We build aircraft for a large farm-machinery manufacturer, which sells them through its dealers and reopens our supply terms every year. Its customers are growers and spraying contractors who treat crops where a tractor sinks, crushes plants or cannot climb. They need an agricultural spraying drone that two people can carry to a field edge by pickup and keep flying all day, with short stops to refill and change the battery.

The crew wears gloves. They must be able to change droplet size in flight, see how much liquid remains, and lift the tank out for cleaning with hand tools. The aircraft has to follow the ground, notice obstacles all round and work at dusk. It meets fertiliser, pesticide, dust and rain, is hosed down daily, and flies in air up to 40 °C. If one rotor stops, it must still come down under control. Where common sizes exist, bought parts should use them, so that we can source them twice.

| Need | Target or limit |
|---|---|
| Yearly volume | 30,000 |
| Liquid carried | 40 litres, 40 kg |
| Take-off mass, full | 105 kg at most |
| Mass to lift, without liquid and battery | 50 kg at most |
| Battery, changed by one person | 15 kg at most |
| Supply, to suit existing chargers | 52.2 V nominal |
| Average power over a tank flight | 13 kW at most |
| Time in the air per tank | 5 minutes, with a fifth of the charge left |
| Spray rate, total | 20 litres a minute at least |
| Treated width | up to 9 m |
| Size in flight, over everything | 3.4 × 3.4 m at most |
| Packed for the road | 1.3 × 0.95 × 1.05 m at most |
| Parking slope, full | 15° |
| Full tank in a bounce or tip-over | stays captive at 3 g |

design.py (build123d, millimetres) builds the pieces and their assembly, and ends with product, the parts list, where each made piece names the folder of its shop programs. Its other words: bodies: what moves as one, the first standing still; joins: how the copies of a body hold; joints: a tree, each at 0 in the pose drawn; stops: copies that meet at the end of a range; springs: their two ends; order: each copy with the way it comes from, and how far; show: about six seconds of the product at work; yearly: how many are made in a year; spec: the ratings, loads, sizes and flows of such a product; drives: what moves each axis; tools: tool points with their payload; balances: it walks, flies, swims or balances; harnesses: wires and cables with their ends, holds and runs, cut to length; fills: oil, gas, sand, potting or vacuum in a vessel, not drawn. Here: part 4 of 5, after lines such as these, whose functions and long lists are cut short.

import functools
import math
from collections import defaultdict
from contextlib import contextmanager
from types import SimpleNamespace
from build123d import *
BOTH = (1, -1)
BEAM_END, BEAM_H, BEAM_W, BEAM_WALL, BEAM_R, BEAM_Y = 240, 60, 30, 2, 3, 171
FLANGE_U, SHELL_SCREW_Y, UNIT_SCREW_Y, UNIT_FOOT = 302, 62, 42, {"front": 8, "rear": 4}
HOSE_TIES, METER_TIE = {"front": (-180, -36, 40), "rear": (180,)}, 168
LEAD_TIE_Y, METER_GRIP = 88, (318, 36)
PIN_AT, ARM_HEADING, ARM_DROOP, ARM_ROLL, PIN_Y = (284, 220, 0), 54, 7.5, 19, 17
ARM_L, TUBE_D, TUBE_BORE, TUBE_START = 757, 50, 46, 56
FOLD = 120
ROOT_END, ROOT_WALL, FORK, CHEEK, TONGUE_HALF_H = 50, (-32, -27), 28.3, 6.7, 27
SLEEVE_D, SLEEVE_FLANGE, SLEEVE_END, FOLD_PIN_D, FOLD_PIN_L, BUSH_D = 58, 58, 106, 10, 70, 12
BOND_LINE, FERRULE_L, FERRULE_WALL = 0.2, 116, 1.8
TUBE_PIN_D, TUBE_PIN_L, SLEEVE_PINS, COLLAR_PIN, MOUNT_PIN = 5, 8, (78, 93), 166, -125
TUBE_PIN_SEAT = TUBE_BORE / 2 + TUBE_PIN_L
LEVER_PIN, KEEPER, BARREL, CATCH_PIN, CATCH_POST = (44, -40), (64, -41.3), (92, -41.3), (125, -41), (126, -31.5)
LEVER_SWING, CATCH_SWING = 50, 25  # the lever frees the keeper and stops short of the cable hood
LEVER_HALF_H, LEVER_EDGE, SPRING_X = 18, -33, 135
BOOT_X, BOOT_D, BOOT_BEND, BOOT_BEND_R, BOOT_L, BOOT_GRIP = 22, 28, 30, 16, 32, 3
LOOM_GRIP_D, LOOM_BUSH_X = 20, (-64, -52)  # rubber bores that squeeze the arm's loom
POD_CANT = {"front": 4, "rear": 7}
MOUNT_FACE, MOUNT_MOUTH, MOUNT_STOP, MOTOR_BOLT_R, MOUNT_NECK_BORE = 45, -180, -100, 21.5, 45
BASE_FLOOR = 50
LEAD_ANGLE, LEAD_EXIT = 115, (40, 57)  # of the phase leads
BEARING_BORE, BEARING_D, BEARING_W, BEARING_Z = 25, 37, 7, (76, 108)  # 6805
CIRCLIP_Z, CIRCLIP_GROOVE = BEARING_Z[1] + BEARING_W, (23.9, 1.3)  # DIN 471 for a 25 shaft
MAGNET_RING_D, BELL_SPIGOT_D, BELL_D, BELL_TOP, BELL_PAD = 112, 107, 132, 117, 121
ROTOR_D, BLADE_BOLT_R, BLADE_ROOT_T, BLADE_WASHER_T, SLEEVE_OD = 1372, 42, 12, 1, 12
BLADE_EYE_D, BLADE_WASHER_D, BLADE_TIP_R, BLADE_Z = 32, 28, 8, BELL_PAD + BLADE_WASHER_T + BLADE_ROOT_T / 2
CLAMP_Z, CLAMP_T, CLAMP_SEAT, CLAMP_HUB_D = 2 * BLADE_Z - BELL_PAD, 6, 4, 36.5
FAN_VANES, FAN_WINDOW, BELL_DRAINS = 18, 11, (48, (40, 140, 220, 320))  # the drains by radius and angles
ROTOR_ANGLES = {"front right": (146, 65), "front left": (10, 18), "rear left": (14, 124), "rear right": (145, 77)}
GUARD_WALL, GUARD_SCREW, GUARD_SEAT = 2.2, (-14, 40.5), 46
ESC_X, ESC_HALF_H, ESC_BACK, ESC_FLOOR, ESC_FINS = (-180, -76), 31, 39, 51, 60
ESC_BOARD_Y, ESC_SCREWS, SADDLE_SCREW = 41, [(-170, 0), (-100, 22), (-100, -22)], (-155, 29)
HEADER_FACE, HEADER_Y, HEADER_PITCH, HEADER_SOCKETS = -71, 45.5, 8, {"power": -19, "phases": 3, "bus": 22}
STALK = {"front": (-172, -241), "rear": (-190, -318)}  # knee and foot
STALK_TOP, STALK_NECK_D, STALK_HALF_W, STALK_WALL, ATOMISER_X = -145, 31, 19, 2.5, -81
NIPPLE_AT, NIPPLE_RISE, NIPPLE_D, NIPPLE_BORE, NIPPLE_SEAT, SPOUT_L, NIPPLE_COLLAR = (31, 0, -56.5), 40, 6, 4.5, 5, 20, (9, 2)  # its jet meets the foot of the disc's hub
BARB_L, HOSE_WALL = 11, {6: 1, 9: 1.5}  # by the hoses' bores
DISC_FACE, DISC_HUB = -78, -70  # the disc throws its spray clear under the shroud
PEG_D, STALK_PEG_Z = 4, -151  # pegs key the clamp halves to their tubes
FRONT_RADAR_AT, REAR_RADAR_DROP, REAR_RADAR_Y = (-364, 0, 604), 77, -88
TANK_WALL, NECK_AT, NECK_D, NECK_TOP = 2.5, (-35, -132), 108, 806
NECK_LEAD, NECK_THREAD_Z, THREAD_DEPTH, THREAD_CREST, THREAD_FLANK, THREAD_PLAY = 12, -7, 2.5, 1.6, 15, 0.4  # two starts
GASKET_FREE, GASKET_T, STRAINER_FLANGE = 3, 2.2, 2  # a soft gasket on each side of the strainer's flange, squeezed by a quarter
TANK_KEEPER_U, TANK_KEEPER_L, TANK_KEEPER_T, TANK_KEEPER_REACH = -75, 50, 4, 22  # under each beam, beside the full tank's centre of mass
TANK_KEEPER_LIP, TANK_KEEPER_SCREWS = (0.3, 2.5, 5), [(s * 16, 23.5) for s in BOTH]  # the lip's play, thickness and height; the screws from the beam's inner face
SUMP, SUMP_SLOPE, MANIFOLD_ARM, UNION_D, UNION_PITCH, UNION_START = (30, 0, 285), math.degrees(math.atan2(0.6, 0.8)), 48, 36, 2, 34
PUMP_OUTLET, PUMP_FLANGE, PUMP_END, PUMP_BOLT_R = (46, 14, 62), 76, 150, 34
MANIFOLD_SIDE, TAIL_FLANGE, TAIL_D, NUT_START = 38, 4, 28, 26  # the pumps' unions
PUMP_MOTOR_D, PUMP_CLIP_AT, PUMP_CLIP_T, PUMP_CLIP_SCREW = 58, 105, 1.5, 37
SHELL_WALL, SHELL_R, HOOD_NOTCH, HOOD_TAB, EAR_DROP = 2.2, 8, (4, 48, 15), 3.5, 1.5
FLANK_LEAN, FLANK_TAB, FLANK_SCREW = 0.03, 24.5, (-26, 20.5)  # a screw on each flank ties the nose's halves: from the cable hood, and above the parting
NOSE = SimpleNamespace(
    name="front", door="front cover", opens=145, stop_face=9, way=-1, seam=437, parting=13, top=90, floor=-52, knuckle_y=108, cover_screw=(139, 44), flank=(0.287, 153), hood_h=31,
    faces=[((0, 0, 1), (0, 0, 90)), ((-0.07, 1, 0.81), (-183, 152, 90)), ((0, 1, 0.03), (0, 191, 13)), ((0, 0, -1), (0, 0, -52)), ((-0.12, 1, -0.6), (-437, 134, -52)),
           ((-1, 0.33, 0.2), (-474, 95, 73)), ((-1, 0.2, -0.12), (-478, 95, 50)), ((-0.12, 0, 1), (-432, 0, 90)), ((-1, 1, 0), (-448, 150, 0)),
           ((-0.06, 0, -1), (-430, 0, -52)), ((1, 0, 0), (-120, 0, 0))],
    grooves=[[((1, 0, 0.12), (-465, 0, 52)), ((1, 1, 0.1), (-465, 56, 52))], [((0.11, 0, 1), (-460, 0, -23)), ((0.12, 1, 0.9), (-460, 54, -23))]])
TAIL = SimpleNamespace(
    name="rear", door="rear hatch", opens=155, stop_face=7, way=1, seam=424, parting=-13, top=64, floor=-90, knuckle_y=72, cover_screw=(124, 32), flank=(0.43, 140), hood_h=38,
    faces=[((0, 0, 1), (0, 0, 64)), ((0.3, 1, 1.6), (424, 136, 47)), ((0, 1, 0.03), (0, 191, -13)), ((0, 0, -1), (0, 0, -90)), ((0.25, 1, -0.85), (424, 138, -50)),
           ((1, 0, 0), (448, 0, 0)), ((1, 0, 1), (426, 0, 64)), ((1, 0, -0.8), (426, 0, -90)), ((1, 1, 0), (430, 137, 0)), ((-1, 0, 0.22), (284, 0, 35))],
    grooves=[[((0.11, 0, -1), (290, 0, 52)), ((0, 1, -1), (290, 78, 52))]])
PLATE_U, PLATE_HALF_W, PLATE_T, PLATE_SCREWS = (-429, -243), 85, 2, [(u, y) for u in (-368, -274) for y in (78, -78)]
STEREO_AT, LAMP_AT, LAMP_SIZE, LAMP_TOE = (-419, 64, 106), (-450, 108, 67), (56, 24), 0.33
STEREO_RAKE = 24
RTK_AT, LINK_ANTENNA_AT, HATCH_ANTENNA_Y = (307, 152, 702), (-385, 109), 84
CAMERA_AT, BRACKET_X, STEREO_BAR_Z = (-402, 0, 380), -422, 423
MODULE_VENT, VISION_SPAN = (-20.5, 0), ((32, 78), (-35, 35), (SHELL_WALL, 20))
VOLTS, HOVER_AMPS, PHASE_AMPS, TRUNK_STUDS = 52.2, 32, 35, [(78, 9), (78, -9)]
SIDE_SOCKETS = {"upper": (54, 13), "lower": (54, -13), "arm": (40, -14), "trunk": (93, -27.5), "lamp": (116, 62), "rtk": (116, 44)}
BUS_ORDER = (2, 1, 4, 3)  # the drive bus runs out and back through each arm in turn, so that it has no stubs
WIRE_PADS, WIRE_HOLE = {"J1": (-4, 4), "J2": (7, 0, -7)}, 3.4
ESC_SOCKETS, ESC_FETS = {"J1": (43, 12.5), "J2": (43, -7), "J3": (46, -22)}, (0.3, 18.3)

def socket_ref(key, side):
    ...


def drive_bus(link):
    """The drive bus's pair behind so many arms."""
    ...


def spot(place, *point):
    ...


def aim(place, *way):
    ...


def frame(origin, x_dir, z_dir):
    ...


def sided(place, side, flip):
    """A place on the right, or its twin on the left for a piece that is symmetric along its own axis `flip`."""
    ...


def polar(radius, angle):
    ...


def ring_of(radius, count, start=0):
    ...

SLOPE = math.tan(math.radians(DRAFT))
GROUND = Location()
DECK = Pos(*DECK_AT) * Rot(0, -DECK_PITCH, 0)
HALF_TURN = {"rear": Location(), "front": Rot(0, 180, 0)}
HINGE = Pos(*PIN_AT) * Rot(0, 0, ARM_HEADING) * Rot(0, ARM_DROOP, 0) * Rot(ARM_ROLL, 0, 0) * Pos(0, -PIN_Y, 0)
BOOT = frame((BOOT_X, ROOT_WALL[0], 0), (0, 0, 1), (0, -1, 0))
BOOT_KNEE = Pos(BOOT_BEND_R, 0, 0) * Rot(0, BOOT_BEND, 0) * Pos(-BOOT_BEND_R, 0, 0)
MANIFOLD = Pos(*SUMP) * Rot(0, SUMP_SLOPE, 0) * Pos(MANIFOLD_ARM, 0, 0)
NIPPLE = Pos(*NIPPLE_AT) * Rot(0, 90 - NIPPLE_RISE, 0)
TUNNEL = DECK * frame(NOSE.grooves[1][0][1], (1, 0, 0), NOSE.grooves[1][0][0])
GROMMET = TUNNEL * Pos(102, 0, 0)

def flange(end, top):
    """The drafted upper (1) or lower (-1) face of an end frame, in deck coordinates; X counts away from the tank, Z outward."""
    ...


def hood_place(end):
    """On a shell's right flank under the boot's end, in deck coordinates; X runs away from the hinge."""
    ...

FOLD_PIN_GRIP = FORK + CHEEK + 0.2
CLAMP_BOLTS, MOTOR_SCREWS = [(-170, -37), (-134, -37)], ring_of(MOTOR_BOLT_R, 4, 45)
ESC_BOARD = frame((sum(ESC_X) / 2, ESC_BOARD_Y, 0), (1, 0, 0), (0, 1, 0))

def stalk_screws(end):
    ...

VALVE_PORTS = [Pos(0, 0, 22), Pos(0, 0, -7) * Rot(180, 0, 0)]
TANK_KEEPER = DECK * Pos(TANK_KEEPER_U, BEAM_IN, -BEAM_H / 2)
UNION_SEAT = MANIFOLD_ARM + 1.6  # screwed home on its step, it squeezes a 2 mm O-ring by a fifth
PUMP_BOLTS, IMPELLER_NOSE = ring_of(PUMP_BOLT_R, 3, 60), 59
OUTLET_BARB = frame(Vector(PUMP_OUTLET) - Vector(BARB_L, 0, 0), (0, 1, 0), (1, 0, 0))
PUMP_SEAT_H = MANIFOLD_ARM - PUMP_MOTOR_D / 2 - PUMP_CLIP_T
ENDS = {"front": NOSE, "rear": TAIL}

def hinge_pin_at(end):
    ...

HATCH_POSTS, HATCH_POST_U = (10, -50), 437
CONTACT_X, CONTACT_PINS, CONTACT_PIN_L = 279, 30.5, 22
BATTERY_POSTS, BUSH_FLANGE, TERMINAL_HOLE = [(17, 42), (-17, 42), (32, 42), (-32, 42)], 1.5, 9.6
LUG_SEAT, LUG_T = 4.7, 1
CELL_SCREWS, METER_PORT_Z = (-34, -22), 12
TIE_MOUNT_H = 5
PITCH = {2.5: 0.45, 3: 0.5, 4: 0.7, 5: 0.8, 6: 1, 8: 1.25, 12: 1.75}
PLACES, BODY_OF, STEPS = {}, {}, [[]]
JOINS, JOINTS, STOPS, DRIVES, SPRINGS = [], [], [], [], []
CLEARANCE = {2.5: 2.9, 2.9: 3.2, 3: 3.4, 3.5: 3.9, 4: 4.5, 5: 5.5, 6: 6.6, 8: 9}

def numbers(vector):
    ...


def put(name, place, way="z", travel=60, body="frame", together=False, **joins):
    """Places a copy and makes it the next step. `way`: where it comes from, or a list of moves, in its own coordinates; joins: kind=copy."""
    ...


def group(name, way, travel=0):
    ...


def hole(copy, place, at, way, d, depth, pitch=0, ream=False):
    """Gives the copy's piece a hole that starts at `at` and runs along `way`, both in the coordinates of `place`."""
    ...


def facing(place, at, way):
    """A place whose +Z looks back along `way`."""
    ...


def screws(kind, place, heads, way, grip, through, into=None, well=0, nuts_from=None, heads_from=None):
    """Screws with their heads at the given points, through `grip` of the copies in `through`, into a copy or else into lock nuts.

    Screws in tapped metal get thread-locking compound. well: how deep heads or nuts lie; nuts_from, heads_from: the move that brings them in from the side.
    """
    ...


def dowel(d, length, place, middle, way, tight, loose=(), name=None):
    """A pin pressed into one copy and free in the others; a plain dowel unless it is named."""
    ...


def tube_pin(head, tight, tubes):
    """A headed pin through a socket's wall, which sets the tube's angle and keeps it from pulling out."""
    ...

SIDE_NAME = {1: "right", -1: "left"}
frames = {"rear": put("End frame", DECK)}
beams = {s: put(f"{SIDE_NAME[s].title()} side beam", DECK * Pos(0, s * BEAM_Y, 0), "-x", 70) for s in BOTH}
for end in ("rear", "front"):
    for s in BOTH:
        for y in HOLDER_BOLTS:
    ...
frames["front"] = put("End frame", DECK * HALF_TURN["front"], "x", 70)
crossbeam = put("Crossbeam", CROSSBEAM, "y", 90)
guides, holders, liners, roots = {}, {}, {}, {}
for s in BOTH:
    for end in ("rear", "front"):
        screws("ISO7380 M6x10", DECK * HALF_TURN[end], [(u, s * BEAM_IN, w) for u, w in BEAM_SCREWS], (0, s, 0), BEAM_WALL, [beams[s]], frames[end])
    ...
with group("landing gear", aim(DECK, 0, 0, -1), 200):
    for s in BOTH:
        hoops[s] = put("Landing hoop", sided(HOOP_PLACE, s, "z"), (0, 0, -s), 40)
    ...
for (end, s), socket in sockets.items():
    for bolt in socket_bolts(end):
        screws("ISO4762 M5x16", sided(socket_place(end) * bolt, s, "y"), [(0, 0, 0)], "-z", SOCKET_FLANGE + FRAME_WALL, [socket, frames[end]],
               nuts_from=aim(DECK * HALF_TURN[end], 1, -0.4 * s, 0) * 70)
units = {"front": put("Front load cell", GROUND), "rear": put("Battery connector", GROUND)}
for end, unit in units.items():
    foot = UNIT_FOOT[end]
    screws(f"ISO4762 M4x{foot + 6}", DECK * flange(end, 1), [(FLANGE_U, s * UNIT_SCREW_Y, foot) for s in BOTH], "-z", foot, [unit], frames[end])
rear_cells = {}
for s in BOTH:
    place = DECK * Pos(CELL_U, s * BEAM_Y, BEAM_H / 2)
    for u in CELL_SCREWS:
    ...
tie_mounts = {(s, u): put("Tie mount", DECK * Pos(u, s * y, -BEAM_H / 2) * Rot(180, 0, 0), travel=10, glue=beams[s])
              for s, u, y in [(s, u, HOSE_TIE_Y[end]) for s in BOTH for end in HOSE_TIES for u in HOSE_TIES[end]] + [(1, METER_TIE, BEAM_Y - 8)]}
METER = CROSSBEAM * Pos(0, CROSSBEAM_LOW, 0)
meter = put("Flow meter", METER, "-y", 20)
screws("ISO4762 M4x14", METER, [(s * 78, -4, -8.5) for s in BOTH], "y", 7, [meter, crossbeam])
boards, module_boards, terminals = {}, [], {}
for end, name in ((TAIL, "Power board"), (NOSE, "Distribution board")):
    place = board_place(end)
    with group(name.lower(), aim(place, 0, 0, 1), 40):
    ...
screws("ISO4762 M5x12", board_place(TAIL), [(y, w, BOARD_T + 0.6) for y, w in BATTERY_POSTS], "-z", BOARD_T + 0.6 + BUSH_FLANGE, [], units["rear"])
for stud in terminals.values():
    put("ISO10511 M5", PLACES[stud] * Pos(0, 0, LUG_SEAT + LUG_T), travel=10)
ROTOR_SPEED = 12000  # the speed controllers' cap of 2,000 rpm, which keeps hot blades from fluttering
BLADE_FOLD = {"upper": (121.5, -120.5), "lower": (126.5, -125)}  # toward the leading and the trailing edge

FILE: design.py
def build_motor(arm, which, number):
    """One motor and its speed controller, on the arm's mount."""
    place, fixed, rotor = arm.pod * Rot(0 if which == "upper" else 180, 0, 0), arm.body, f"rotor {number}"
    with group(f"motor {number}", aim(place, 0, 0, 1), 20):
        base = put("Motor base", place, body=fixed)
        shaft = put(f"{which.title()} spindle", place, "-z", 130, fixed, press=base)
    # driven straight down inside the stator's seat; they are reached again by lifting the bell off
    screws("ISO4762 M5x14", place, [(x, y, BASE_FLOOR) for x, y in MOTOR_SCREWS], "-z", BASE_FLOOR - MOUNT_FACE, [base], arm.mount, well=50)
    with group(f"bell {number}", aim(place, 0, 0, 1), 110):
        bell = put("Motor bell", spin := place * Rot(0, 0, ROTOR_ANGLES[arm.name][which == "lower"]), body=rotor)
        for angle in BELL_DRAINS[1]:
            hole(bell, spin, (*polar(BELL_DRAINS[0], angle), BELL_TOP + 0.5), "-z", 3, 5)
        for z, way in zip(BEARING_Z, ("-z", "z")):
            put("Bearing outer ring", place * Pos(0, 0, z), way, 15, rotor, press=bell)
            put("Bearing inner ring", place * Pos(0, 0, z), body=fixed, together=True)
            if way == "-z":
                put("Bearing spacer", place * Pos(0, 0, z + BEARING_W), travel=40, body=fixed)
        put("Magnet ring", spin, "-z", 45, rotor, glue=bell)
        stator = put("Stator", place, body=fixed, together=True, glue=base)  # it is bonded before the bell goes on
    put("Circlip", place * Pos(0, 0, CIRCLIP_Z), travel=55, body=fixed, snap=shaft)
    JOINTS.append({"name": rotor, "type": "hinge", "on": fixed, "moves": rotor, "at": spot(place, 0, 0, BELL_TOP), "axis": aim(arm.pod, 0, 0, 1)})
    DRIVES.append({"joint": rotor, "by": [stator, f"Magnet ring-{stator.rpartition('-')[2]}"], "rated": 11, "peak": 18, "speed": ROTOR_SPEED})
    with group(f"controller {number}", aim(place, 0, 1, 0), 40):
        case = put("Controller case", place, body=fixed)
        for z in (-16, 16):
            hole(case, place, (-171, ESC_FLOOR - 0.5, z), "y", 4, 3.5)
        put("Controller lens", place * Pos(-171, ESC_FLOOR + 2.2, 0), "y", 10, fixed, glue=case)
        for x in ESC_FETS:
            put("Thermal pad", place * Pos(ESC_BOARD.position.X + x, 0, 0), "-y", 10, fixed, glue=case)
        with group(f"controller board {number}", aim(place, 0, -1, 0), 15):
            board = put("Controller board", place * ESC_BOARD, body=fixed)
            header = put("Controller header", place, "y", 10, fixed, solder=board)
        for ref, offsets in WIRE_PADS.items():
            for offset in offsets:
                hole(board, place * ESC_BOARD * Pos(*ESC_SOCKETS[ref]), (0, offset, -0.3), "z", WIRE_HOLE, 2.2)
        saddle = put("Controller saddle", place, "-y", 15, fixed)
        screws("ISO7380 M3x12", place, [(x, ESC_BACK - 2.2, z) for x, z in ESC_SCREWS], "y", ESC_BOARD_Y - ESC_BACK + 3.8, [saddle, board], case)
    x, y = SADDLE_SCREW
    for t in BOTH:
        screws("ISO7380 M4x8", place, [(x, y, t * (31.8 - y * SLOPE))], (0, -SLOPE, -t), 2.2, [saddle], arm.mount)
    return SimpleNamespace(place=place, spin=spin, rotor=rotor, bell=bell, stator=stator, board=board, header=header, spindle=shaft, number=number)


def fit_blades(arm, motor, sense):
    """sense: 1 if the rotor turns anticlockwise seen from above."""
    upper, blades = motor is arm.motors[0], []
    ahead, behind = (sense * angle for angle in BLADE_FOLD["upper" if upper else "lower"])
    for k, turn in enumerate((0, 180)):
        bolt, name = motor.spin * Rot(0, 0, turn) * Pos(BLADE_BOLT_R, 0, 0), f"blade {motor.number}{'ab'[k]}"
        put("Blade sleeve", bolt * Pos(0, 0, BELL_PAD), travel=12, body=motor.rotor)
        put("Blade washer", bolt * Pos(0, 0, BELL_PAD), travel=12, body=motor.rotor)
        kind, root = "CCW blade" if sense > 0 else "CW blade", bolt * Pos(0, 0, BLADE_Z) * Rot(0 if upper else 180, 0, 0)
        with group(name, aim(bolt, 0, 0, 1), 20):
            core = put(f"{kind} core", root, body=name)
            blade = put(kind, root, body=name, overmould=core)
        washer = put("Blade washer", bolt * Pos(0, 0, CLAMP_Z - BLADE_WASHER_T), travel=12, body=motor.rotor)
        JOINTS.append({"name": name, "type": "hinge", "on": motor.rotor, "moves": name, "at": spot(bolt, 0, 0, BLADE_Z), "axis": aim(arm.pod, 0, 0, 1),
                       "range": sorted((ahead, behind)), "holds_by": [washer, blade]})
        blades.append((name, blade))
    clamp = put("Blade clamp", motor.spin * Pos(0, 0, CLAMP_Z), travel=50, body=motor.rotor)
    screws("ISO7380 M8x30", motor.spin, [(s * BLADE_BOLT_R, 0, CLAMP_Z + CLAMP_SEAT) for s in BOTH], "-z", CLAMP_Z + CLAMP_SEAT - BELL_PAD, [clamp], motor.bell)
    STOPS.extend({"joint": name, "at": at, "between": [blade, other]} for name, blade in blades for at, other in zip((ahead, behind), (clamp, motor.bell) if upper else (motor.bell, clamp)))
    if upper:
        put("Hub cap", motor.spin * Pos(0, 0, CLAMP_Z + CLAMP_T + 3.15), travel=10, body=motor.rotor, glue=clamp)
    motor.sense = sense


def build_sprayer(arm):
    (knee, foot), fixed, spinner = STALK[arm.end], arm.body, f"atomiser {arm.number}"
    place = arm.pod * Pos(ATOMISER_X, 0, foot)
    shell = put(f"{arm.end.title()} stalk shell", arm.pod, "-y", 25, fixed)
    hole(arm.motors[1].spindle, arm.pod, (0, BEARING_BORE / 2 + 1, STALK_PEG_Z), "-y", PEG_D + 0.1, BEARING_BORE + 2)
    with group(f"valve {arm.number}", aim(place, 0, 1, 0), 30):
        arm.valve = put("Spray valve", arm.pod * Pos(0, 0, knee - 54), body=fixed)
        for port in VALVE_PORTS:
            put("Hose clip", PLACES[arm.valve] * port, travel=BARB_L + 1, body=fixed, crimp=arm.valve)
    with group(spinner, aim(place, 0, 1, 0), 30):
        arm.housing = put("Atomiser housing", place, body=fixed)
        arm.atomiser = put("Atomiser motor", place, "-z", 80, fixed)
        shaft = put("Atomiser shaft", place, body=spinner, together=True)
        for s in BOTH:
            for z in (-14, -38):
                screws("ISO7380 M3x10", place, [(0, s * (24.56 - z * 1.2 / 62), z)], (0, -s, 0), 5, [arm.housing], arm.atomiser)
        hole(arm.housing, place * NIPPLE, (0, 0, 0.5), "-z", NIPPLE_D, SPOUT_L)
        arm.nipple = put("Feed nipple", place * NIPPLE, travel=SPOUT_L + 2, body=fixed, press=arm.housing)
        put("Hose clip", place * NIPPLE * Pos(0, 0, NIPPLE_COLLAR[1]), travel=BARB_L + 1, body=fixed, crimp=arm.nipple)
        spray_disc = put("Spray disc", place, "-z", 15, spinner)
        screws("ISO4762 M3x8", place, [(0, 0, DISC_FACE - 2)], "z", 2, [spray_disc], shaft)
    arm.stalk_cover = put(f"{arm.end.title()} stalk cover", arm.pod, "y", 25, fixed)
    for x, z, gap in stalk_screws(arm.end):
        screws("TAPPING 3.5x19" if gap else "TAPPING 3.5x16", arm.pod, [(x, gap + 2.5, z)], "-y", 2.5 + 2 * gap, [arm.stalk_cover] + [arm.housing] * bool(gap), shell)
    band = put("Stalk band", arm.pod * Pos(0, 0, STALK_TOP - 11), body=fixed, clamp=[shell, arm.stalk_cover])
    STEPS[-1][-1] = {"put": [band], "in_place": "wound"}
    JOINTS.append({"name": spinner, "type": "hinge", "on": fixed, "moves": spinner, "at": spot(place, 0, 0, -45), "axis": aim(place, 0, 0, 1)})
    DRIVES.append({"joint": spinner, "by": [arm.atomiser, shaft], "rated": 0.1, "peak": 0.2, "speed": 84000})


def build_latch(arm):
    hinge, up, n = arm.hinge, arm.up, arm.number
    lever_body, catch_body, down = f"latch {n}", f"catch {n}", (0, 0, -up)
    with group(lever_body, aim(hinge, 0, -1, 0), 40):
        lever = put("Latch lever", hinge, body=lever_body)
        hole(lever, hinge, (*BARREL, 20), "-z", 10, 40, ream=True)
        barrel = put("Stud barrel", hinge * Pos(*BARREL), travel=40, body=lever_body, press=lever)
        stud = facing(hinge, (KEEPER[0] + 8, KEEPER[1], 0), "x")
        hole(barrel, hinge, (BARREL[0] - 5, BARREL[1], 0), "x", 6, 12, 1)
        with group(f"stud {n}", [aim(stud, 0, 0, 1) * 10.5, aim(stud, 1, 0, 0) * 20]):  # it sets the latch's preload
            arm.stud = put("ISO4017 M6x25", stud, body=lever_body)
            put("ISO4035 M6", facing(hinge, (BARREL[0] - 5.02, BARREL[1], 0), "x"), "-z", 15, lever_body)
        spring = put("Catch spring", facing(hinge, (SPRING_X, -50, 0), "-y"), travel=20, body=lever_body)
        catch = put("Safety catch", hinge, "y", 20, catch_body)
        dowel(4, 26, hinge, (*CATCH_PIN, 0), down, lever, [catch])
    reach = LEVER_HALF_H + 7
    screws("ISO4762 M6x60", hinge, [(*LEVER_PIN, up * reach)], down, 2 * reach, [arm.root])
    hole(lever, hinge, (*LEVER_PIN, 20), "-z", 6.1, 40, ream=True)
    post = dowel(4, 18, hinge, (*CATCH_POST, 0), down, arm.collar, name="Catch post")
    axis = aim(hinge, 0, 0, -1)
    JOINTS.append({"name": lever_body, "type": "hinge", "on": "frame", "moves": lever_body, "at": spot(hinge, *LEVER_PIN, 0), "axis": axis, "range": [0, LEVER_SWING],
                   "after": {catch_body: CATCH_SWING}, "holds_by": [catch, post]})
    JOINTS.append({"name": catch_body, "type": "hinge", "on": lever_body, "moves": catch_body, "at": spot(hinge, *CATCH_PIN, 0), "axis": axis, "range": [0, CATCH_SWING]})
    STOPS.extend([{"joint": lever_body, "at": 0, "between": [lever, arm.sleeve]}, {"joint": lever_body, "at": LEVER_SWING, "between": [lever, arm.root]},
                  {"joint": catch_body, "at": 0, "between": [catch, post]}, {"joint": catch_body, "at": CATCH_SWING, "between": [catch, lever]}])
    SPRINGS.append({"copy": spring, "from": [lever_body, spot(hinge, SPRING_X, -50, 0)], "to": [catch_body, spot(hinge, SPRING_X, -42, 0)]})


def build_arm(number, end, side):
    hinge = sided(DECK * HALF_TURN[end] * HINGE, side, "z")
    up, along, body = (1 if aim(hinge, 0, 0, 1).Z > 0 else -1), aim(hinge, 1, 0, 0), f"arm {number}"
    arm = SimpleNamespace(number=number, end=end, side=side, name=f"{end} {SIDE_NAME[side]}", body=body, hinge=hinge, up=up, root=roots[end, side],
                          pod=frame(spot(hinge, ARM_L, 0, 0), along, along.cross(Vector(0, 0, 1).cross(along))) * Rot(up * POD_CANT[end], 0, 0))
    with group(body, aim(hinge, 1, 1, 0), 110):
        arm.sleeve = put("Arm sleeve", hinge, body=body)
        hole(arm.sleeve, hinge, (0, PIN_Y, 28), "-z", BUSH_D, 56, ream=True)
        for t in BOTH:
            put("Hinge bush", facing(hinge, (0, PIN_Y, t * TONGUE_HALF_H), (0, 0, -t)), travel=14, body=body, press=arm.sleeve)
        arm.keeper = dowel(8, 24, hinge, (*KEEPER, 0), "z", arm.sleeve)
        with group(f"tube {number}", along, 60):
            arm.tube = put(f"{arm.name.capitalize()} arm tube", hinge * Pos(TUBE_START, 0, 0), body=body, glue=arm.sleeve)
            ferrule = put("Tube ferrule", hinge * Pos(TUBE_START, 0, 0), "-x", FERRULE_L + 5, body, glue=arm.tube)
        for x in SLEEVE_PINS:
            tube_pin(facing(hinge, (x, -SLEEVE_D / 2, 0), "y"), arm.sleeve, [arm.tube, ferrule])
        arm.collar = put("Arm collar", hinge, "x", 560, body, glue=arm.tube)
        tube_pin(facing(hinge, (COLLAR_PIN, -SLEEVE_D / 2, 0), "y"), arm.collar, [arm.tube, ferrule])
        with group(f"mount {number}", along, 90):
            arm.mount = put("Motor mount", arm.pod, body=body, clamp=arm.tube)
            arm.bush = put("Loom bush", facing(arm.pod, (LOOM_BUSH_X[0], 0, 0), "-x"), "-z", 135, body, glue=arm.mount)
        for t in BOTH:
            tube_pin(facing(arm.pod, (MOUNT_PIN, t * TUBE_PIN_SEAT, 0), (0, -t, 0)), arm.mount, [arm.tube])
        screws("ISO4762 M5x25", arm.pod, [(x, 9, z) for x, z in CLAMP_BOLTS], "-y", 18, [arm.mount])
        arm.motors = [build_motor(arm, "upper", number), build_motor(arm, "lower", number + 4)]
    hole(arm.root, hinge, (0, PIN_Y, FOLD_PIN_GRIP + 1), "-z", FOLD_PIN_D, 2 * FOLD_PIN_GRIP + 3, ream=True)
    put("Fold pin", facing(hinge, (0, PIN_Y, up * FOLD_PIN_GRIP), (0, 0, -up)), travel=85)
    put("ISO10511 M8", facing(hinge, (0, PIN_Y, -up * FOLD_PIN_GRIP), (0, 0, up)), travel=13)
    build_latch(arm)
    arm.boot_place = sided(DECK * HALF_TURN[end] * HINGE * BOOT, side, "y")
    arm.boot = put("Hinge boot", arm.boot_place, travel=10, snap=arm.root)
    arm.fold = {"name": f"fold {number}", "type": "hinge", "on": "frame", "moves": body, "at": spot(hinge, 0, PIN_Y, 0), "axis": aim(hinge, 0, 0, 1), "range": [0, FOLD],
                "holds_by": [arm.stud, arm.keeper]}  # when spread; folded, the holder's liner grips the collar
    JOINTS.append(arm.fold)
    STOPS.extend([{"joint": f"fold {number}", "at": 0, "between": [arm.sleeve, arm.root]}, {"joint": f"fold {number}", "at": FOLD, "between": [arm.collar, liners[end, side]]}])
    for motor, sense in zip(arm.motors, BOTH):
        fit_blades(arm, motor, sense if number % 2 else -sense)
    build_sprayer(arm)
    for motor in arm.motors:
        guard = put("Pod guard", motor.place, "y", 90, body)
        screws("ISO4762 M4x10", motor.place, [(GUARD_SCREW[0], GUARD_SEAT + 2.5, t * GUARD_SCREW[1]) for t in BOTH], "-y", 2.5, [guard], arm.mount)
    return arm


ARMS = [build_arm(1, "front", 1), build_arm(2, "front", -1), build_arm(3, "rear", -1), build_arm(4, "rear", 1)]
FRONT_ARMS, REAR_ARMS = ARMS[:2], ARMS[2:]
PARKED, TRAILING = -155, -80  # of the folded blades, from the arm's line toward the side it folds to


def stowed(arms, heading):
    """Both blades of each rotor laid side by side."""
    pose = {}
    for arm in arms:
        for motor in arm.motors:
            along = aim(arm.pod.inverse() * motor.spin, 1, 0, 0)
            turn = round(arm.up * heading - 90 - math.degrees(math.atan2(along.Y, along.X)))
            pose.update({motor.rotor: (turn + 180) % 360 - 180, f"blade {motor.number}a": 90, f"blade {motor.number}b": -90})
    return pose


def setting(arms, **angles):
    return {f"{joint} {arm.number}": angle for joint, angle in angles.items() for arm in arms}


# The front arms fold first, low and aft; the rear arms pass over them
for front_arm, rear_arm in zip(FRONT_ARMS, REAR_ARMS[::-1]):
    blades_stowed = {**stowed([front_arm], PARKED), **stowed([rear_arm], TRAILING)}
    front_arm.fold["after"] = {**blades_stowed, **setting([front_arm], catch=CATCH_SWING, latch=LEVER_SWING)}
    rear_arm.fold["after"] = {**blades_stowed, **setting([front_arm, rear_arm], catch=CATCH_SWING, latch=LEVER_SWING), **setting([front_arm], fold=FOLD)}

# Tank and pumps
pumps = {}
LEVEL_SENSOR = facing(GROUND, (88, 0, 425), "-x")
with group("tank", [(0, 0, 184), (-45, 0, 84), (0, 0, 210)]):
    tank = put("Tank", GROUND, rests=[units["front"], *rear_cells.values()])
    hole(tank, MANIFOLD, (1 - MANIFOLD_ARM, 0, 0), "-x", 24, 7)
    hole(tank, LEVEL_SENSOR, (0, 0, 1), "-z", 16, 7)
    manifold = put("Pump manifold", MANIFOLD, "x", 20, weld=tank)  # on a hot plate
    drain = facing(MANIFOLD, (0, 0, 0), "-x")
    put("Outlet strainer", drain * Pos(0, 0, 0.3 - MANIFOLD_ARM), travel=100)
    put("ORING 30x2", drain * Pos(0, 0, UNION_SEAT - 0.8), travel=10)
    put("Drain cap", drain, travel=20)
    for s in BOTH:
        place, spinner = frame(MANIFOLD.position, aim(MANIFOLD, 0, 0, 1), (0, s, 0)), f"{SIDE_NAME[s]} pump"
        bed = frame(spot(MANIFOLD, -MANIFOLD_ARM, s * PUMP_CLIP_AT, 0), aim(MANIFOLD, 0, 0, 1), aim(MANIFOLD, 1, 0, 0))
        seat, top = put("Pump seat", bed, travel=20, weld=tank), bed * Pos(PUMP_CLIP_SCREW, 0, PUMP_SEAT_H)
        hole(seat, top, (0, 0, 0.5), "-z", 5, 10)
        put("INSERT M4x8", top, travel=10, press=seat)
        with group(spinner, [(0, s * 13, 0), aim(bed, 0, 0, 1) * 100]):
            motor = put("Pump motor", place)
            rotor = put("Pump rotor", place, body=spinner, together=True)
            impeller = put("Impeller", place, "-z", 12, spinner)
            screws("ISO7380 M3x8", place, [(0, 0, IMPELLER_NOSE)], "z", 2, [impeller], rotor)
            put("ORING 48x2", place * Pos(0, 0, 72.85), "-z", 25)
            with group(f"{spinner} casing", (0, -s, 0), 30):
                casing = put("Pump casing", place)
                put("Union nut", place, "-z", 20)
                put("Union tail", place, "-z", 30, weld=casing)
                put("ORING 26x2", place * Pos(0, 0, MANIFOLD_SIDE + 0.75), "-z", 20)
            hole(casing, place, PUMP_OUTLET, "-x", 6.8, 32)
            put("Pump hose clip", place * OUTLET_BARB, travel=BARB_L + 1, crimp=casing)
            screws("TAPPING 3.5x16", place, [(*p, PUMP_FLANGE + 4) for p in PUMP_BOLTS], "-z", 4, [motor], casing)
            clip = put("Pump clip", bed * Pos(0, 0, MANIFOLD_ARM) * Rot(90, 0, 0), (0, 0, s), 50, clamp=motor)
            guard = put("Pump guard", place, travel=25)
            screws("ISO7380 M4x8", place, [(0, t * 16, PUMP_END + 2.5) for t in BOTH], "-z", 2.5, [guard], motor)
        hole(clip, top, (0, 0, 2.3), "-z", CLEARANCE[4], 2.6)
        put("ISO4762 M4x10", top * Pos(0, 0, 2), travel=12)
        pumps[s] = SimpleNamespace(place=place, motor=motor, casing=casing)
        JOINTS.append({"name": spinner, "type": "hinge", "on": "frame", "moves": spinner, "at": spot(place, 0, 0, 85), "axis": (0, s, 0)})
        DRIVES.append({"joint": spinner, "by": [motor, rotor], "rated": 0.2, "peak": 0.35, "speed": 54000})
for s in BOTH:
    place = sided(TANK_KEEPER, s, "x")
    tank_keeper = put("Tank keeper", place, "y")
    for at in TANK_KEEPER_SCREWS:
        head = facing(place, (*at, -TANK_KEEPER_T), "z")
        hole(tank_keeper, head, (0, 0, 0.3), "-z", CLEARANCE[4], TANK_KEEPER_T + 0.6)
        put("ISO4762 M4x10", head, travel=12)  # with medium thread lock; its tip stays inside the rivet nut, clear of the trunk
level_sensor = put("Level sensor", LEVEL_SENSOR, travel=25, snap=tank)

CAP = Pos(*NECK_AT, NECK_TOP + GASKET_T)
with group("strainer", (0, 0, 1), 70):
    strainer = put("Filler strainer", CAP)
    put("Filler gasket", Pos(*NECK_AT, NECK_TOP), "-z", 70, press=strainer, rests=tank)  # stretched over the strainer's spigot, and clamped by the cap
with group("cap", (0, 0, 1), 20):
    cap = put("Tank cap", CAP, body="cap")
    hole(cap, CAP, (0, 0, 10), "-z", 12, 3)
    put("Cap vent", CAP * Pos(0, 0, 10), travel=10, body="cap", snap=cap)
    cap_seal = put("Filler gasket", CAP * Pos(0, 0, STRAINER_FLANGE), "-z", 25, "cap", press=cap)
STEPS[-1][-1].update(lead=NECK_LEAD, at=CAP.position)
JOINTS.append({"name": "cap", "type": "screw", "on": "frame", "moves": "cap", "at": CAP.position, "axis": (0, 0, 1), "pitch": NECK_LEAD, "range": [0, 540], "comes_out": True,
               "holds_by": [cap_seal, strainer]})
STOPS.append({"joint": "cap", "at": 0, "between": [cap_seal, strainer]})

# Shells with their sensors
bellies, shells, covers, sensors, belly_ties = {}, {}, {}, {}, {}
for end, title in ((NOSE, "Nose"), (TAIL, "Tail")):
    with group(f"{title.lower()} belly", aim(DECK, -1, 0, -0.15) if end is NOSE else aim(DECK, 0, 0, -1), 130):
        bellies[end.name] = low = put(f"{title} belly", DECK)
        for s in BOTH:  # the cover's leads are held close to its hinge
            belly_ties[end.name, s] = put("Tie mount", DECK * Pos(end.way * (end.seam - 32), s * LEAD_TIE_Y, end.floor + SHELL_WALL), travel=10, glue=low)
        if end is TAIL:
            meter_grip = put("Tie mount", DECK * Pos(*METER_GRIP, end.floor + SHELL_WALL), travel=10, glue=low)
        if end is NOSE:
            with group("cameras", aim(TUNNEL, 0, 0, -1), 30):
                bracket = put("Camera bracket", GROUND)
                yoke = sensors["yoke"] = put("Camera yoke", Pos(*CAMERA_AT), "x", 30)
                camera = put("Pilot camera", Pos(*CAMERA_AT), body="camera", together=True)
                screws("ISO7380 M3x8", GROUND, [(BRACKET_X, s * 16, CAMERA_AT[2] + 29.5) for s in BOTH], "x", 3, [bracket], yoke)
                sensors["bar"] = put("Stereo bar", Pos(BRACKET_X, 0, STEREO_BAR_Z), "-x", 20)
                screws("ISO7380 M3x18", GROUND, [(BRACKET_X - 14, s * 36, STEREO_BAR_Z) for s in BOTH], "x", 14, [sensors["bar"]], bracket)
            vision = put("Vision unit", TUNNEL, travel=30)
            screws("ISO4762 M4x12", TUNNEL, [(68, s * 30, -3) for s in BOTH], "z", 3 + SHELL_WALL, [bracket, low], vision)
            hole(bracket, GROUND, (BRACKET_X - 1, 0, STEREO_BAR_Z), "x", 12, 5)
            hole(low, GROMMET, (0, 0, -0.5), "z", 16, 3.5)
            put("Grommet", GROMMET, "-z", 10, snap=low)
            for s in BOTH:
                place = facing(DECK, (LINK_ANTENNA_AT[0], s * LINK_ANTENNA_AT[1], NOSE.floor), "z")
                hole(low, place, (0, 0, 0.5), "-z", 8.4, 3.5)
                sensors["link", s] = put("Link antenna", place, travel=12)
                put("ISO4035 M8", place * Pos(0, 0, -SHELL_WALL) * Rot(180, 0, 0), travel=10)
    screws("ISO4762 M4x10", DECK * flange(end.name, -1), [(FLANGE_U, s * SHELL_SCREW_Y, 2.5) for s in BOTH], "-z", 2.5, [low], frames[end.name], well=60)
    with group(f"{title.lower()} shell", aim(DECK if end is NOSE else GROUND, 0, 0, 1), 110):
        shells[end.name] = high = put(f"{title} shell", DECK)
        catches = {s: facing(DECK, (end.way * end.seam, s * end.cover_screw[0], end.cover_screw[1]), (-end.way, 0, 0)) for s in BOTH}
        for place in catches.values():
            hole(high, place, (0, 0, 0.5), "-z", 4, 8)
            put("INSERT M3x5", place, travel=8, press=high)
        for s in BOTH if end is TAIL else ():
            place = Pos(RTK_AT[0], s * RTK_AT[1], RTK_AT[2])
            hole(high, place, (0, 0, 0.5), "-z", 12.4, 3.5)
            sensors["rtk", s] = put("Positioning antenna", place, travel=14)
            put("ISO4035 M12", place * Pos(0, 0, -SHELL_WALL) * Rot(180, 0, 0), travel=12)
    screws("ISO4762 M4x10", DECK * flange(end.name, 1), [(FLANGE_U, s * SHELL_SCREW_Y, 2.5) for s in BOTH], "-z", 2.5, [high], frames[end.name], well=60)
    for s in BOTH:
        place = sided(DECK * hood_place(end), s, "y")
        cable_hood = put(f"{end.name.title()} cable hood", place, (1, 0, 1), 40)
        for t in BOTH:
            screws("ISO7380 M3x12", place, [(61, t * 9, HOOD_TAB)], "-z", HOOD_TAB + 0.4 + SHELL_WALL, [cable_hood, high if aim(place, 0, t, 0).Z > 0 else low])
        if end is NOSE:
            (along, up), t = FLANK_SCREW, math.copysign(1, aim(place, 0, 1, 0).Z)
            screws("ISO7380 M3x10", place, [(along, t * up, -FLANK_LEAN * up)], (0, -t * FLANK_LEAN, -1), 5.45, [high, low], well=6,
                   nuts_from=aim(place, 1, 0, 0) * 130)
    if end is NOSE:
        with group("radar plate", aim(DECK, 0, 0, 1), 30):
            plate = put("Radar plate", DECK)
            hole(plate, Pos(*FRONT_RADAR_AT), (0, 0, 0.5), "-z", 20, 3.5)
            sensors["radar"] = put("Front radar base", Pos(*FRONT_RADAR_AT), travel=20)
            put("Front radar dome", Pos(*FRONT_RADAR_AT), together=True)
            screws("ISO7380 M4x8", Pos(*FRONT_RADAR_AT), [(*p, -SHELL_WALL) for p in ring_of(35, 3)], "z", SHELL_WALL, [plate], sensors["radar"])
            for s in BOTH:
                place = facing(DECK, (STEREO_AT[0], s * STEREO_AT[1], STEREO_AT[2]), aim(Rot(0, STEREO_RAKE, 0), 1, 0, 0))
                hole(plate, place, (0, 0, 1), "-z", 14, 8)
                sensors["stereo", s] = put("Stereo camera", place, travel=12, snap=plate)
        screws("TAPPING 2.9x9.5", DECK, [(u, y, NOSE.top + PLATE_T) for u, y in PLATE_SCREWS], "-z", PLATE_T, [plate], high)
    with group(f"{title.lower()} cover", aim(DECK, end.way, 0, 0), 30):
        covers[end.name] = cover = put(end.door.capitalize(), DECK, body=end.door)
        for s in BOTH:
            if end is NOSE:
                place = DECK * frame((LAMP_AT[0], s * LAMP_AT[1], LAMP_AT[2]), (0, s, 0), (-1, 0, 0))
                lamp = sensors["lamp", s] = put("Twin lamp", place, travel=40, body=end.door)
                for t in BOTH:
                    put("Lamp lens", place * frame((0, 0, 21), (1, 0, 0), (LAMP_TOE, 0, 1)) * Pos(t * 15, 0, 0), body=end.door, together=True)
                hole(cover, place, (0, 0, 0.5), "-z", 12, 3.5)
                screws("ISO7380 M3x8", place, [(t * 16, 0, -SHELL_WALL) for t in BOTH], "z", SHELL_WALL, [cover], lamp)
            else:
                place = DECK * frame((HATCH_POST_U, s * HATCH_ANTENNA_Y, sum(HATCH_POSTS) / 2), (0, -1, 0), (-1, 0, 0))
                sensors["hatch", s] = put("Hatch antenna", place, travel=20, body=end.door)
                screws("TAPPING 2.9x9.5", place, [(0, t * 30, 2) for t in BOTH], "-z", 2, [sensors["hatch", s]], cover)
    u, w = hinge_pin_at(end)
    for s in BOTH:
        dowel(3, 32, DECK, (u, s * end.knuckle_y, w), (0, -s, 0), low, [cover], "Cover pin")
    undone = {}
    for s, place in catches.items():
        name = f"{end.door} {SIDE_NAME[s]} screw"
        hole(cover, place, (0, 0, 2.8), "-z", CLEARANCE[3], 3.1)
        screw, undone[name] = put("ISO4762 M3x8", place * Pos(0, 0, 2.5), travel=40, body=name), 12 * 360
        JOINTS.append({"name": name, "type": "screw", "on": "frame", "moves": name, "at": place.position, "axis": aim(place, 0, 0, 1), "pitch": PITCH[3],
                       "range": [0, undone[name]], "comes_out": True})
        STOPS.append({"joint": name, "at": 0, "between": [screw, cover]})
    JOINTS.append({"name": end.door, "type": "hinge", "on": "frame", "moves": end.door, "at": spot(DECK, u, 0, w), "axis": (0, end.way, 0), "range": [0, end.opens],
                   "after": undone, "holds_by": [screw, cover]})
    STOPS.extend([{"joint": end.door, "at": 0, "between": [cover, high]}, {"joint": end.door, "at": end.opens, "between": [cover, low]}])
JOINTS.append({"name": "camera tilt", "type": "hinge", "on": "frame", "moves": "camera", "at": CAMERA_AT, "axis": (0, -1, 0), "range": [-15, 90]})
DRIVES.append({"joint": "camera tilt", "by": [yoke, camera], "rated": 0.03, "peak": 0.06, "speed": 90})
battery = put("Battery", GROUND, travel=380, rests=[units["rear"], *guides.values()])
put("Battery latch", GROUND, together=True, snap=units["rear"])


# ---------------------------------------------------------------- wiring and hoses
# Rails
#   +52V  battery, behind its own fuse and main switch, which cuts every drive: 52.2 V (58.8 full), 260 A in loaded hover. From the battery
#         connector into the power board, and through a trunk in each side beam to the distribution board. Each board has a surge clamp.
#   TRUNK1-2  +52V behind a 100 A fuse each, 65 A in hover.
#   ROTOR1-8  +52V behind a 60 A fuse each, on 8 mm2 wire: a short in one arm lead or controller leaves the other rotors running.
#   SPRAY1-4, PUMP1-2  +52V behind a 5 A fuse each: an atomiser 2.9 A, a pump 3.9 A. A short there leaves the flight controller running.
#   AUX   +52V behind a 3 A fuse on each main board, for its 12 V converters, which stand 75 V.
#   +12V  a 3 A converter on each main board, 2.5 A front and 2.2 A rear. It leaves by fuses of 2.5 A: LAMP12, VALVE12, the rear RADAR12.
#   SENSORS12  a second one in front, 1.9 A, for radar and gimbal (RADAR12).
#   VISION  +52V behind a 1 A fuse, for the vision unit, which feeds the cameras.
#   +5V   the flight controller's and receivers' own 100 V converter behind a 1 A fuse (CORE), 0.6 A. Each module makes its own 3.3 V.
# Drivers and inputs
#   rotor motors 1-8   a controller board each, 32 A in hover, 77 A at peak but held to 55 A, on CAN1; they stop when commands cease: "Arm n", "Motor n"
#   atomisers 1-4      their own drivers, on CAN2: "Arm n"
#   valves 1-4, lamps  low-side switches on the spray board; the valves shut without power: "Arm n", the trunks, the lamp leads
#   pumps              their own drivers, on CAN2 through the flow meter's sockets: "Meter", the pump leads
#   load cells, level  the front cell at the spray board, the others at the flow meter: their own leads
#   battery            charge, current and temperature on CAN2: "Battery lead"; the flight controller also measures the pack's voltage
#   radars, gimbal     CAN2: their own leads
#   cameras            USB to the vision unit, which passes obstacles and the pilot's commands to the flight controller: "Vision lead"
#   antennas           link antennas at the vision unit, positioning antennas at the radio board: coaxial leads, the rear ones in the trunks

HARNESSES = []
CUT_LENGTHS = {
    "motor": [85], "front feed": [65], "rear feed": [120],
    "front arm": [140, 815, 77, 84, 115, 310, 147, 78, 155, 185, 57, 70, 150, 110, 110, 110, 110],
    "rear arm": [135, 815, 86, 77, 115, 320, 145, 200, 57, 70, 190, 110, 110, 110, 110],
    "trunk": [664, 105, 56, 56, 100, 56, 56, 100, 140, 110, 100, 160],
    "front radar": [125], "gimbal": [125], "stereo bar": [200], "pilot camera": [165], "vision": [85], "front cell": [210], "stereo": [160], "lamp": [185, 195], "link": [105],
    "battery": [80], "meter": [125, 260, 105], "level": [57], "pump": [240], "rear cell": [165], "right pump hose": [215], "left pump hose": [200], "rear radar": [165, 165, 200]}
BULLETS = {"pitch": HEADER_PITCH, "amps": 80, "mm2": 8.4}  # gold-plated 5 mm bullets with solder cups for AWG8
CAMERA_LINES = [("VBUS", "red", 0.5), ("GND", "black", 0.5), ("D+", "green", 0), ("D-", "white", 0), ("TRIGGER", "blue", 0)]
SENSOR_BUS = [("CAN2H", "yellow", 0.05), ("CAN2L", "green", 0.05)]
LOOM_COIL = [(180 + 24 * k, *polar(12, 180 + 60 * k)) for k in range(19)]  # what folding draws out lies wound in the arm tube


def harness(name, kind, after, ends, runs, holds={}, wires=(), cables=(), cover=None):
    """runs: ends, holds and the points between them; the free lengths are those of its kind. cover: on the first run."""
    lengths, laid = iter(CUT_LENGTHS[kind]), []
    for run in runs:
        via = []
        for stop in run[:-1]:
            via += [stop, next(lengths)] if isinstance(stop, str) else [numbers(stop)]
        laid.append({"via": via + run[-1:], "cover": cover} if cover and not laid else via + run[-1:])
    HARNESSES.append({"name": name, "after": after, "ends": ends, "holds": holds, "runs": laid, "wires": list(wires), "cables": list(cables)})


def end_on(copy, by, place, at, out, **words):
    turned = {word: numbers(aim(place, *value)) if isinstance(value, tuple) else value for word, value in words.items()}
    return {"on": copy, "by": by, "at": numbers(spot(place, *at)), "out": numbers(aim(place, *out)), **turned}


def hold(place, at, along, **words):
    return {"at": numbers(spot(place, *at)), "along": numbers(aim(place, *along)), **words}


def cable(kind, d, start, end, cores, first_pin=1):
    return {"kind": kind, "d": d, "from": start, "to": end, "cores": [[net, str(first_pin + k), str(k + 1), colour, amps] for k, (net, colour, amps) in enumerate(cores)]}


def supply(rail, amps):
    return [(rail, "red", amps), ("GND", "black", amps)]


def hose(start, end, d=8, bore=6, kind="PU hose"):
    return {"kind": f"{kind} {d}x{bore}", "d": d, "from": start, "to": end}


def points(place, *rows):
    return [spot(place, *row) for row in rows]


def corner(end, side):
    """Turns (distance from the middle, distance outboard, height) into deck coordinates at one corner of the frame."""
    return lambda u, y, w: (ENDS[end].way * u, side * y, w)


def tied(mount, d):
    return hold(PLACES[mount], (0, 0, TIE_MOUNT_H + d / 2 + 0.2), (1, 0, 0), tie=mount)


def vision_port(by, x, y, **words):
    return end_on(vision, by, TUNNEL, (x, y, VISION_SPAN[2][1]), (0, 0, 1), keyed="numbered sleeves", **words)


def wire_arm(arm):
    at, front, (knee, foot), pod = corner(arm.end, arm.side), arm.end == "front", STALK[arm.end], arm.pod
    shell, deck = ENDS[arm.end], lambda *rows: points(DECK, *[at(*row) for row in rows])
    hood = sided(DECK * hood_place(shell), arm.side, "y")
    ends = {key: {"board": boards[arm.end], "ref": socket_ref(key, arm.side), "keyed": "numbered sleeves"} for key in ("upper", "lower", "arm")}
    valve_in, valve_out = (end_on(arm.valve, "fitting", PLACES[arm.valve] * port, (0, 0, BARB_L), (0, 0, 1)) for port in VALVE_PORTS)
    ends.update(meter=end_on(meter, "fitting", METER, (arm.side * 84, -28 if front else -42, METER_PORT_Z), (arm.side, 0, 0)),
                barb=valve_in, valve=end_on(arm.valve, "JST PH 2", PLACES[arm.valve] * VALVE_PORTS[0], (8.5, 0, 0), (0, 0, 1), row=(0, 1, 0)),
                atomiser=end_on(arm.atomiser, "Nano-Fit 2x2", pod, (ATOMISER_X + 3, 0, foot - 2.6), (0, 0, 1)))
    ties = {f"tie {k}": tied(tie_mounts[arm.side, u], 8) for k, u in enumerate(HOSE_TIES[arm.end], 1)}
    holds = {"shell": hold(DECK, at(390, 105, shell.parting), (0, 1, 0)), "stalk": hold(pod, (0, 0, knee + 36), (0, 0, 1)), **ties,
             "boot": hold(arm.boot_place, (0, 0, -BOOT_GRIP), (0, 0, 1), by=arm.boot), "pod": hold(pod, (sum(LOOM_BUSH_X) / 2, 0, 0), (1, 0, 0), by=arm.bush)}
    through_hinge = [*points(hood, (34, 0, -28), (25, 0, -4)), spot(arm.boot_place * BOOT_KNEE, 0, 0, BOOT_L), "boot",
                     *points(arm.hinge, (31, -8, 0), (55, 2, 0), (110, 0, 0), *LOOM_COIL), spot(pod, -95, 0, 0)]
    to_meter = ([*deck((386, 72, -3), (360, 78, -36), (320, 88, -43), (285, 95, -43), (250, 122, -42), (215, 164, -40)), *ties, *deck((-98, 160, -44), (-120, 120, -60))]
                if front else [*deck((386, 70, -35), (360, 76, -68), (320, 86, -74), (290, 96, -70), (270, 128, -60), (245, 157, -52)), *ties, *deck((142, 166, -50), (122, 125, -72))])
    runs = [["shell", *through_hinge, "pod"], ["upper", *deck((382, 66, 13)), "shell"], ["lower", *deck((382, 66, -10)), "shell"], ["arm", *deck((372, 42, -12), (392, 70, 0)), "shell"],
            ["shell", *to_meter, "meter"], ["pod", *points(pod, (-12, 0, -12), (0, 0, -42), (0, 0, -110)), "stalk"], ["stalk", "barb"], ["stalk", "valve"],
            ["stalk", *points(pod, (-12, 0, knee - 20), (-26, 0, knee - 34), (ATOMISER_X + 14, 0, foot + 22)), "atomiser"]]
    wires, cables = [], [hose("meter", "barb"), cable("4x0.34 twisted-pair cable", 4.6, "arm", "atomiser", supply(f"SPRAY{arm.number}", 2.9) + SENSOR_BUS, 5),
                         cable("2x0.14 cable", 2.8, "arm", "valve", [("VALVE12", "red", 0.35), (f"VALVE{arm.number}", "blue", 0.35)], 9)]
    for key, motor in zip(("upper", "lower"), arm.motors):
        socket = lambda which, by, **words: end_on(motor.header, by, motor.place, (HEADER_FACE, HEADER_Y, HEADER_SOCKETS[which]), (1, 0, 0), row=(0, 0, 1), **words)
        ends.update({f"{key} power": socket("power", "bullet", **BULLETS), f"{key} bus": socket("bus", "M5 4", keyed="numbered sleeves")})
        runs += [["pod", *points(motor.place, (-30, 8, -6), (-18, 28, -14), (-36, 45, -19)), f"{key} power"], ["pod", *points(motor.place, (-28, 8, 8), (-14, 28, 18), (-30, 45, 22)), f"{key} bus"]]
        wires += [[net, f"{key}.{pin}", f"{key} power.{3 - pin}", f"8 mm2 {colour} silicone", amps] for pin, (net, colour, amps) in enumerate(supply(f"ROTOR{motor.number}", HOVER_AMPS), 1)]
        leads = motor.place * Rot(0, 0, LEAD_ANGLE)
        harness(f"Motor {motor.number}", "motor", f"@controller {motor.number}",
                {"plugs": socket("phases", "bullet", **BULLETS), "winding": end_on(motor.stator, "lead", leads, (LEAD_EXIT[0], 0, LEAD_EXIT[1]), (1, 0, -0.45), row=(0, 1, 0))},
                [["plugs", *points(motor.place, (-38, 51, 8), (-27, 55, 30)), "winding"]],
                wires=[[phase, f"plugs.{pin}", f"winding.{pin}", "AWG10 black silicone", PHASE_AMPS] for pin, phase in enumerate("UVW", 1)])
    link = BUS_ORDER.index(arm.number)
    for nets, (start, first), (end, second) in ((drive_bus(link), ("arm", 1), ("upper bus", 1)), (drive_bus(link), ("upper bus", 3), ("lower bus", 1)), (drive_bus(link + 1), ("lower bus", 3), ("arm", 3))):
        cores = [[net, str(first + k), str(second + k), colour, 0.05] for k, (net, colour) in enumerate(zip(nets, ("yellow", "green")))]
        cables.append({"kind": "2x0.14 twisted-pair cable", "d": 2.8, "from": start, "to": end, "cores": cores})
    harness(f"Arm {arm.number}", f"{arm.end} arm", f"@atomiser {arm.number}", ends, runs, holds, wires, cables, "braid")
    harness(f"Feed hose {arm.number}", f"{arm.end} feed", arm.stalk_cover,
            {"valve": valve_out, "nipple": end_on(arm.nipple, "fitting", PLACES[arm.nipple], (0, 0, NIPPLE_COLLAR[1] + BARB_L), (0, 0, 1))},
            [["valve", "nipple"]], cables=[hose("valve", "nipple", kind="clear PU hose")])


def wire_trunk(side):
    n, rear, front = (1 if side > 0 else 2), corner("rear", side), corner("front", side)
    ends, holds, runs = {}, {}, [["rear", *points(DECK, rear(295, 160, 0), rear(245, BEAM_Y, 0), rear(150, BEAM_Y, 7), rear(100, BEAM_Y, 7), front(100, BEAM_Y, -7),
                                                 front(150, BEAM_Y, -7), front(245, BEAM_Y, 0), front(295, 160, 0)), "front"]]
    for end, at in (("rear", rear), ("front", front)):
        holds[end] = hold(DECK, at(322, 140, 0), at(0.6, -0.8, 0))
        ends[f"{end} plug"] = {"board": boards[end], "ref": socket_ref("trunk", side)}
        runs.append([end, *points(DECK, at(345, 128, -14), at(363, 112, -25), at(356, 96, -27)), f"{end} plug"])
        for pole in ("plus", "minus"):
            nut = terminals[end, side, pole]
            ends[f"{end} {pole}"] = end_on(nut, "ring M5", PLACES[nut], (0, 0, LUG_SEAT), (ENDS[end].way * side, 0, 0), row=(0, 0, 1))
            runs.append([end, f"{end} {pole}"])
    ends["rtk antenna"] = end_on(sensors["rtk", side], "U.FL", PLACES[sensors["rtk", side]], (0, 0, -11), (0, 0, -1), exit=(0, -side, 0))
    ends["hatch antenna"] = end_on(sensors["hatch", side], "U.FL", DECK, rear(HATCH_POST_U - 8, HATCH_ANTENNA_Y, -36), (-1, 0, 0), exit=(0, 0, -1))
    holds["belly"] = {**tied(belly_ties["rear", side], 1.13), "after": "@tail belly"}
    runs += [["rear", *points(DECK, rear(336, 122, 18), rear(336, 120, 42)), "rtk antenna"],
             ["rear", *points(DECK, rear(345, 122, -22), rear(352, 98, -66)), "belly", *points(DECK, rear(408, 88, -70), rear(422, 84, -72)), "hatch antenna"]]
    ends.update(rtk={"board": boards["front"], "ref": socket_ref("rtk", side)}, hatch=vision_port("U.FL", 58, side * 31, exit=(0, side, 0), after="@nose belly"))
    runs += [["front", *points(DECK, front(340, 124, 6), front(362, 116, 20), front(360, 116, SIDE_SOCKETS["rtk"][1] - 3)), "rtk"],
             ["front", *points(DECK, front(345, 130, -12), front(378, 104, -22), front(400, 66, -14)), "hatch"]]
    high, low = drive_bus(2) if side > 0 else (net for net, _, _ in SENSOR_BUS)
    bus = [(high, "yellow", 0.05), (low, "green", 0.05), (f"VALVE{5 - n}", "blue", 0.35), ("GND", "white", 0.35)]
    harness(f"{SIDE_NAME[side].title()} trunk", "trunk", "@distribution board", ends, runs, holds,
            [[net, f"rear {pole}.1", f"front {pole}.1", f"AWG6 {colour} silicone", amps] for pole, (net, colour, amps) in zip(("plus", "minus"), supply(f"TRUNK{n}>+52V", 2 * HOVER_AMPS))],
            [cable("4x0.25 twisted-pair cable", 4.4, "rear plug", "front plug", bus)] + [{"kind": "coax 1.13", "d": 1.13, "from": f"{key} antenna", "to": key} for key in ("rtk", "hatch")],
            "braid")


def lead(name, kind, after, unit, socket, way, cores, size="0.14", d=3.2, holds={}):
    """One cable from a unit to its socket."""
    harness(name, kind, after, {"unit": unit, "socket": socket}, [["unit", *way, "socket"]], holds, cables=[cable(f"{len(cores)}x{size} twisted-pair cable", d, "socket", "unit", cores)])


def camera_lead(name, kind, after, unit, port, way):
    harness(name, kind, after, {"unit": unit, "port": vision_port("JST GH 5", *port, row=(0, 1, 0))}, [["unit", *way, "port"]],
            cables=[cable("5x0.08 screened twisted-pair cable", 3, "port", "unit", CAMERA_LINES)])


def wire_nose():
    socket = lambda ref, **words: {"board": boards["front"], "ref": ref, "keyed": "numbered sleeves", **words}
    own = lambda copy, at, out, by="lead": end_on(copy, by, PLACES[copy], at, out)
    lead("Front radar lead", "front radar", "@radar plate", own(sensors["radar"], (0, 0, 0), (0, 0, -1)), socket("J1"), points(DECK, (-353, 0, 60), (-354, 0, 16)), supply("RADAR12", 1.5) + SENSOR_BUS)
    lead("Gimbal lead", "gimbal", "@nose belly", own(sensors["yoke"], (14, 4, 30), (1, 0, 0)), socket("J2"),
         [*points(GROMMET, (-4, 3, -30), (0, 2.5, 0)), spot(DECK, -350, 7, -14)], supply("RADAR12", 0.4) + SENSOR_BUS)
    camera_lead("Stereo bar lead", "stereo bar", "@nose belly", own(sensors["bar"], (0, 0, 0), (1, 0, 0)), (58, -7),
                points(GROMMET, (-30, -2, -38), (-4, -3, -22), (1, -3, 0), (-3, -4, 32), (-22, -6, 46)))
    camera_lead("Pilot camera lead", "pilot camera", "@nose belly", own(sensors["yoke"], (14, -4, 30), (1, 0, 0)), (58, 7),
                points(GROMMET, (-10, -1, -28), (-3, 0, 0), (-5, 3, 32), (-22, 6, 46)))
    lead("Vision lead", "vision", "@nose belly", vision_port("JST PH 4", 72, -22, row=(0, 1, 0)), socket("J3"), points(DECK, (-375, -19, 14), (-355, -13, 2)),
         supply("VISION", 0.25) + [("LINK_TX", "yellow", 0), ("LINK_RX", "green", 0)])
    lead("Front cell lead", "front cell", "@distribution board", end_on(units["front"], "lead", DECK * flange("front", 1), (282, -12, 9), (0, -1, 0)), socket("J4"),
         points(DECK, (-282, 70, 50), (-298, 128, 62), (-322, 143, 68), (-343, 134, 72)), supply("+3V3", 0.01) + [("CELL_P", "green", 0), ("CELL_N", "white", 0)])
    for s in BOTH:
        side, at = SIDE_NAME[s].title(), corner("front", s)
        camera_lead(f"{side} stereo lead", "stereo", "@radar plate", own(sensors["stereo", s], (0, 0, -8), (0, 0, -1)), (40, s * 18), points(DECK, at(394, 62, 88), at(388, 42, 55), at(408, 22, 22)))
        lead(f"{side} lamp lead", "lamp", "@nose belly", own(sensors["lamp", s], (0, 0, 0), (0, 0, -1), "JST PH 2"), socket(socket_ref("lamp", s)),
             [*points(DECK, at(420, 102, 56), at(432, 96, 30), at(454, 92, 0), at(448, 90, -30)), "belly",
              *points(DECK, at(384, 92, -32), at(402, 92, -6), at(406, 90, 36), at(380, 108, 60))], [("LAMP12", "red", 0.85), ("LAMPS", "black", 0.85)], d=2.8,
             holds={"belly": tied(belly_ties["front", s], 2.8)})
        harness(f"{side} link lead", "link", "@nose belly", {"unit": own(sensors["link", s], (0, 0, -9), (0, 0, -1)), "socket": vision_port("U.FL", 46, s * 31, exit=(0, s, 0))},
                [["unit", *points(DECK, at(390, 104, -22), at(408, 66, -10)), "socket"]], cables=[{"kind": "coax 1.13", "d": 1.13, "from": "unit", "to": "socket"}])


def wire_battery():
    level = BATTERY_POSTS[0][1]
    back = (CONTACT_X + 11 - spot(DECK, 0, 0, level).X) / aim(DECK, 1, 0, 0).X
    lead("Battery lead", "battery", "@power board", end_on(units["rear"], "lead", DECK, (back, 0, level), (1, 0, 0)), {"board": boards["rear"], "ref": "J3"},
         points(DECK, (340, 0, level), (352, 0, 28)), [("GND", "black", 0.05), *SENSOR_BUS], d=3)
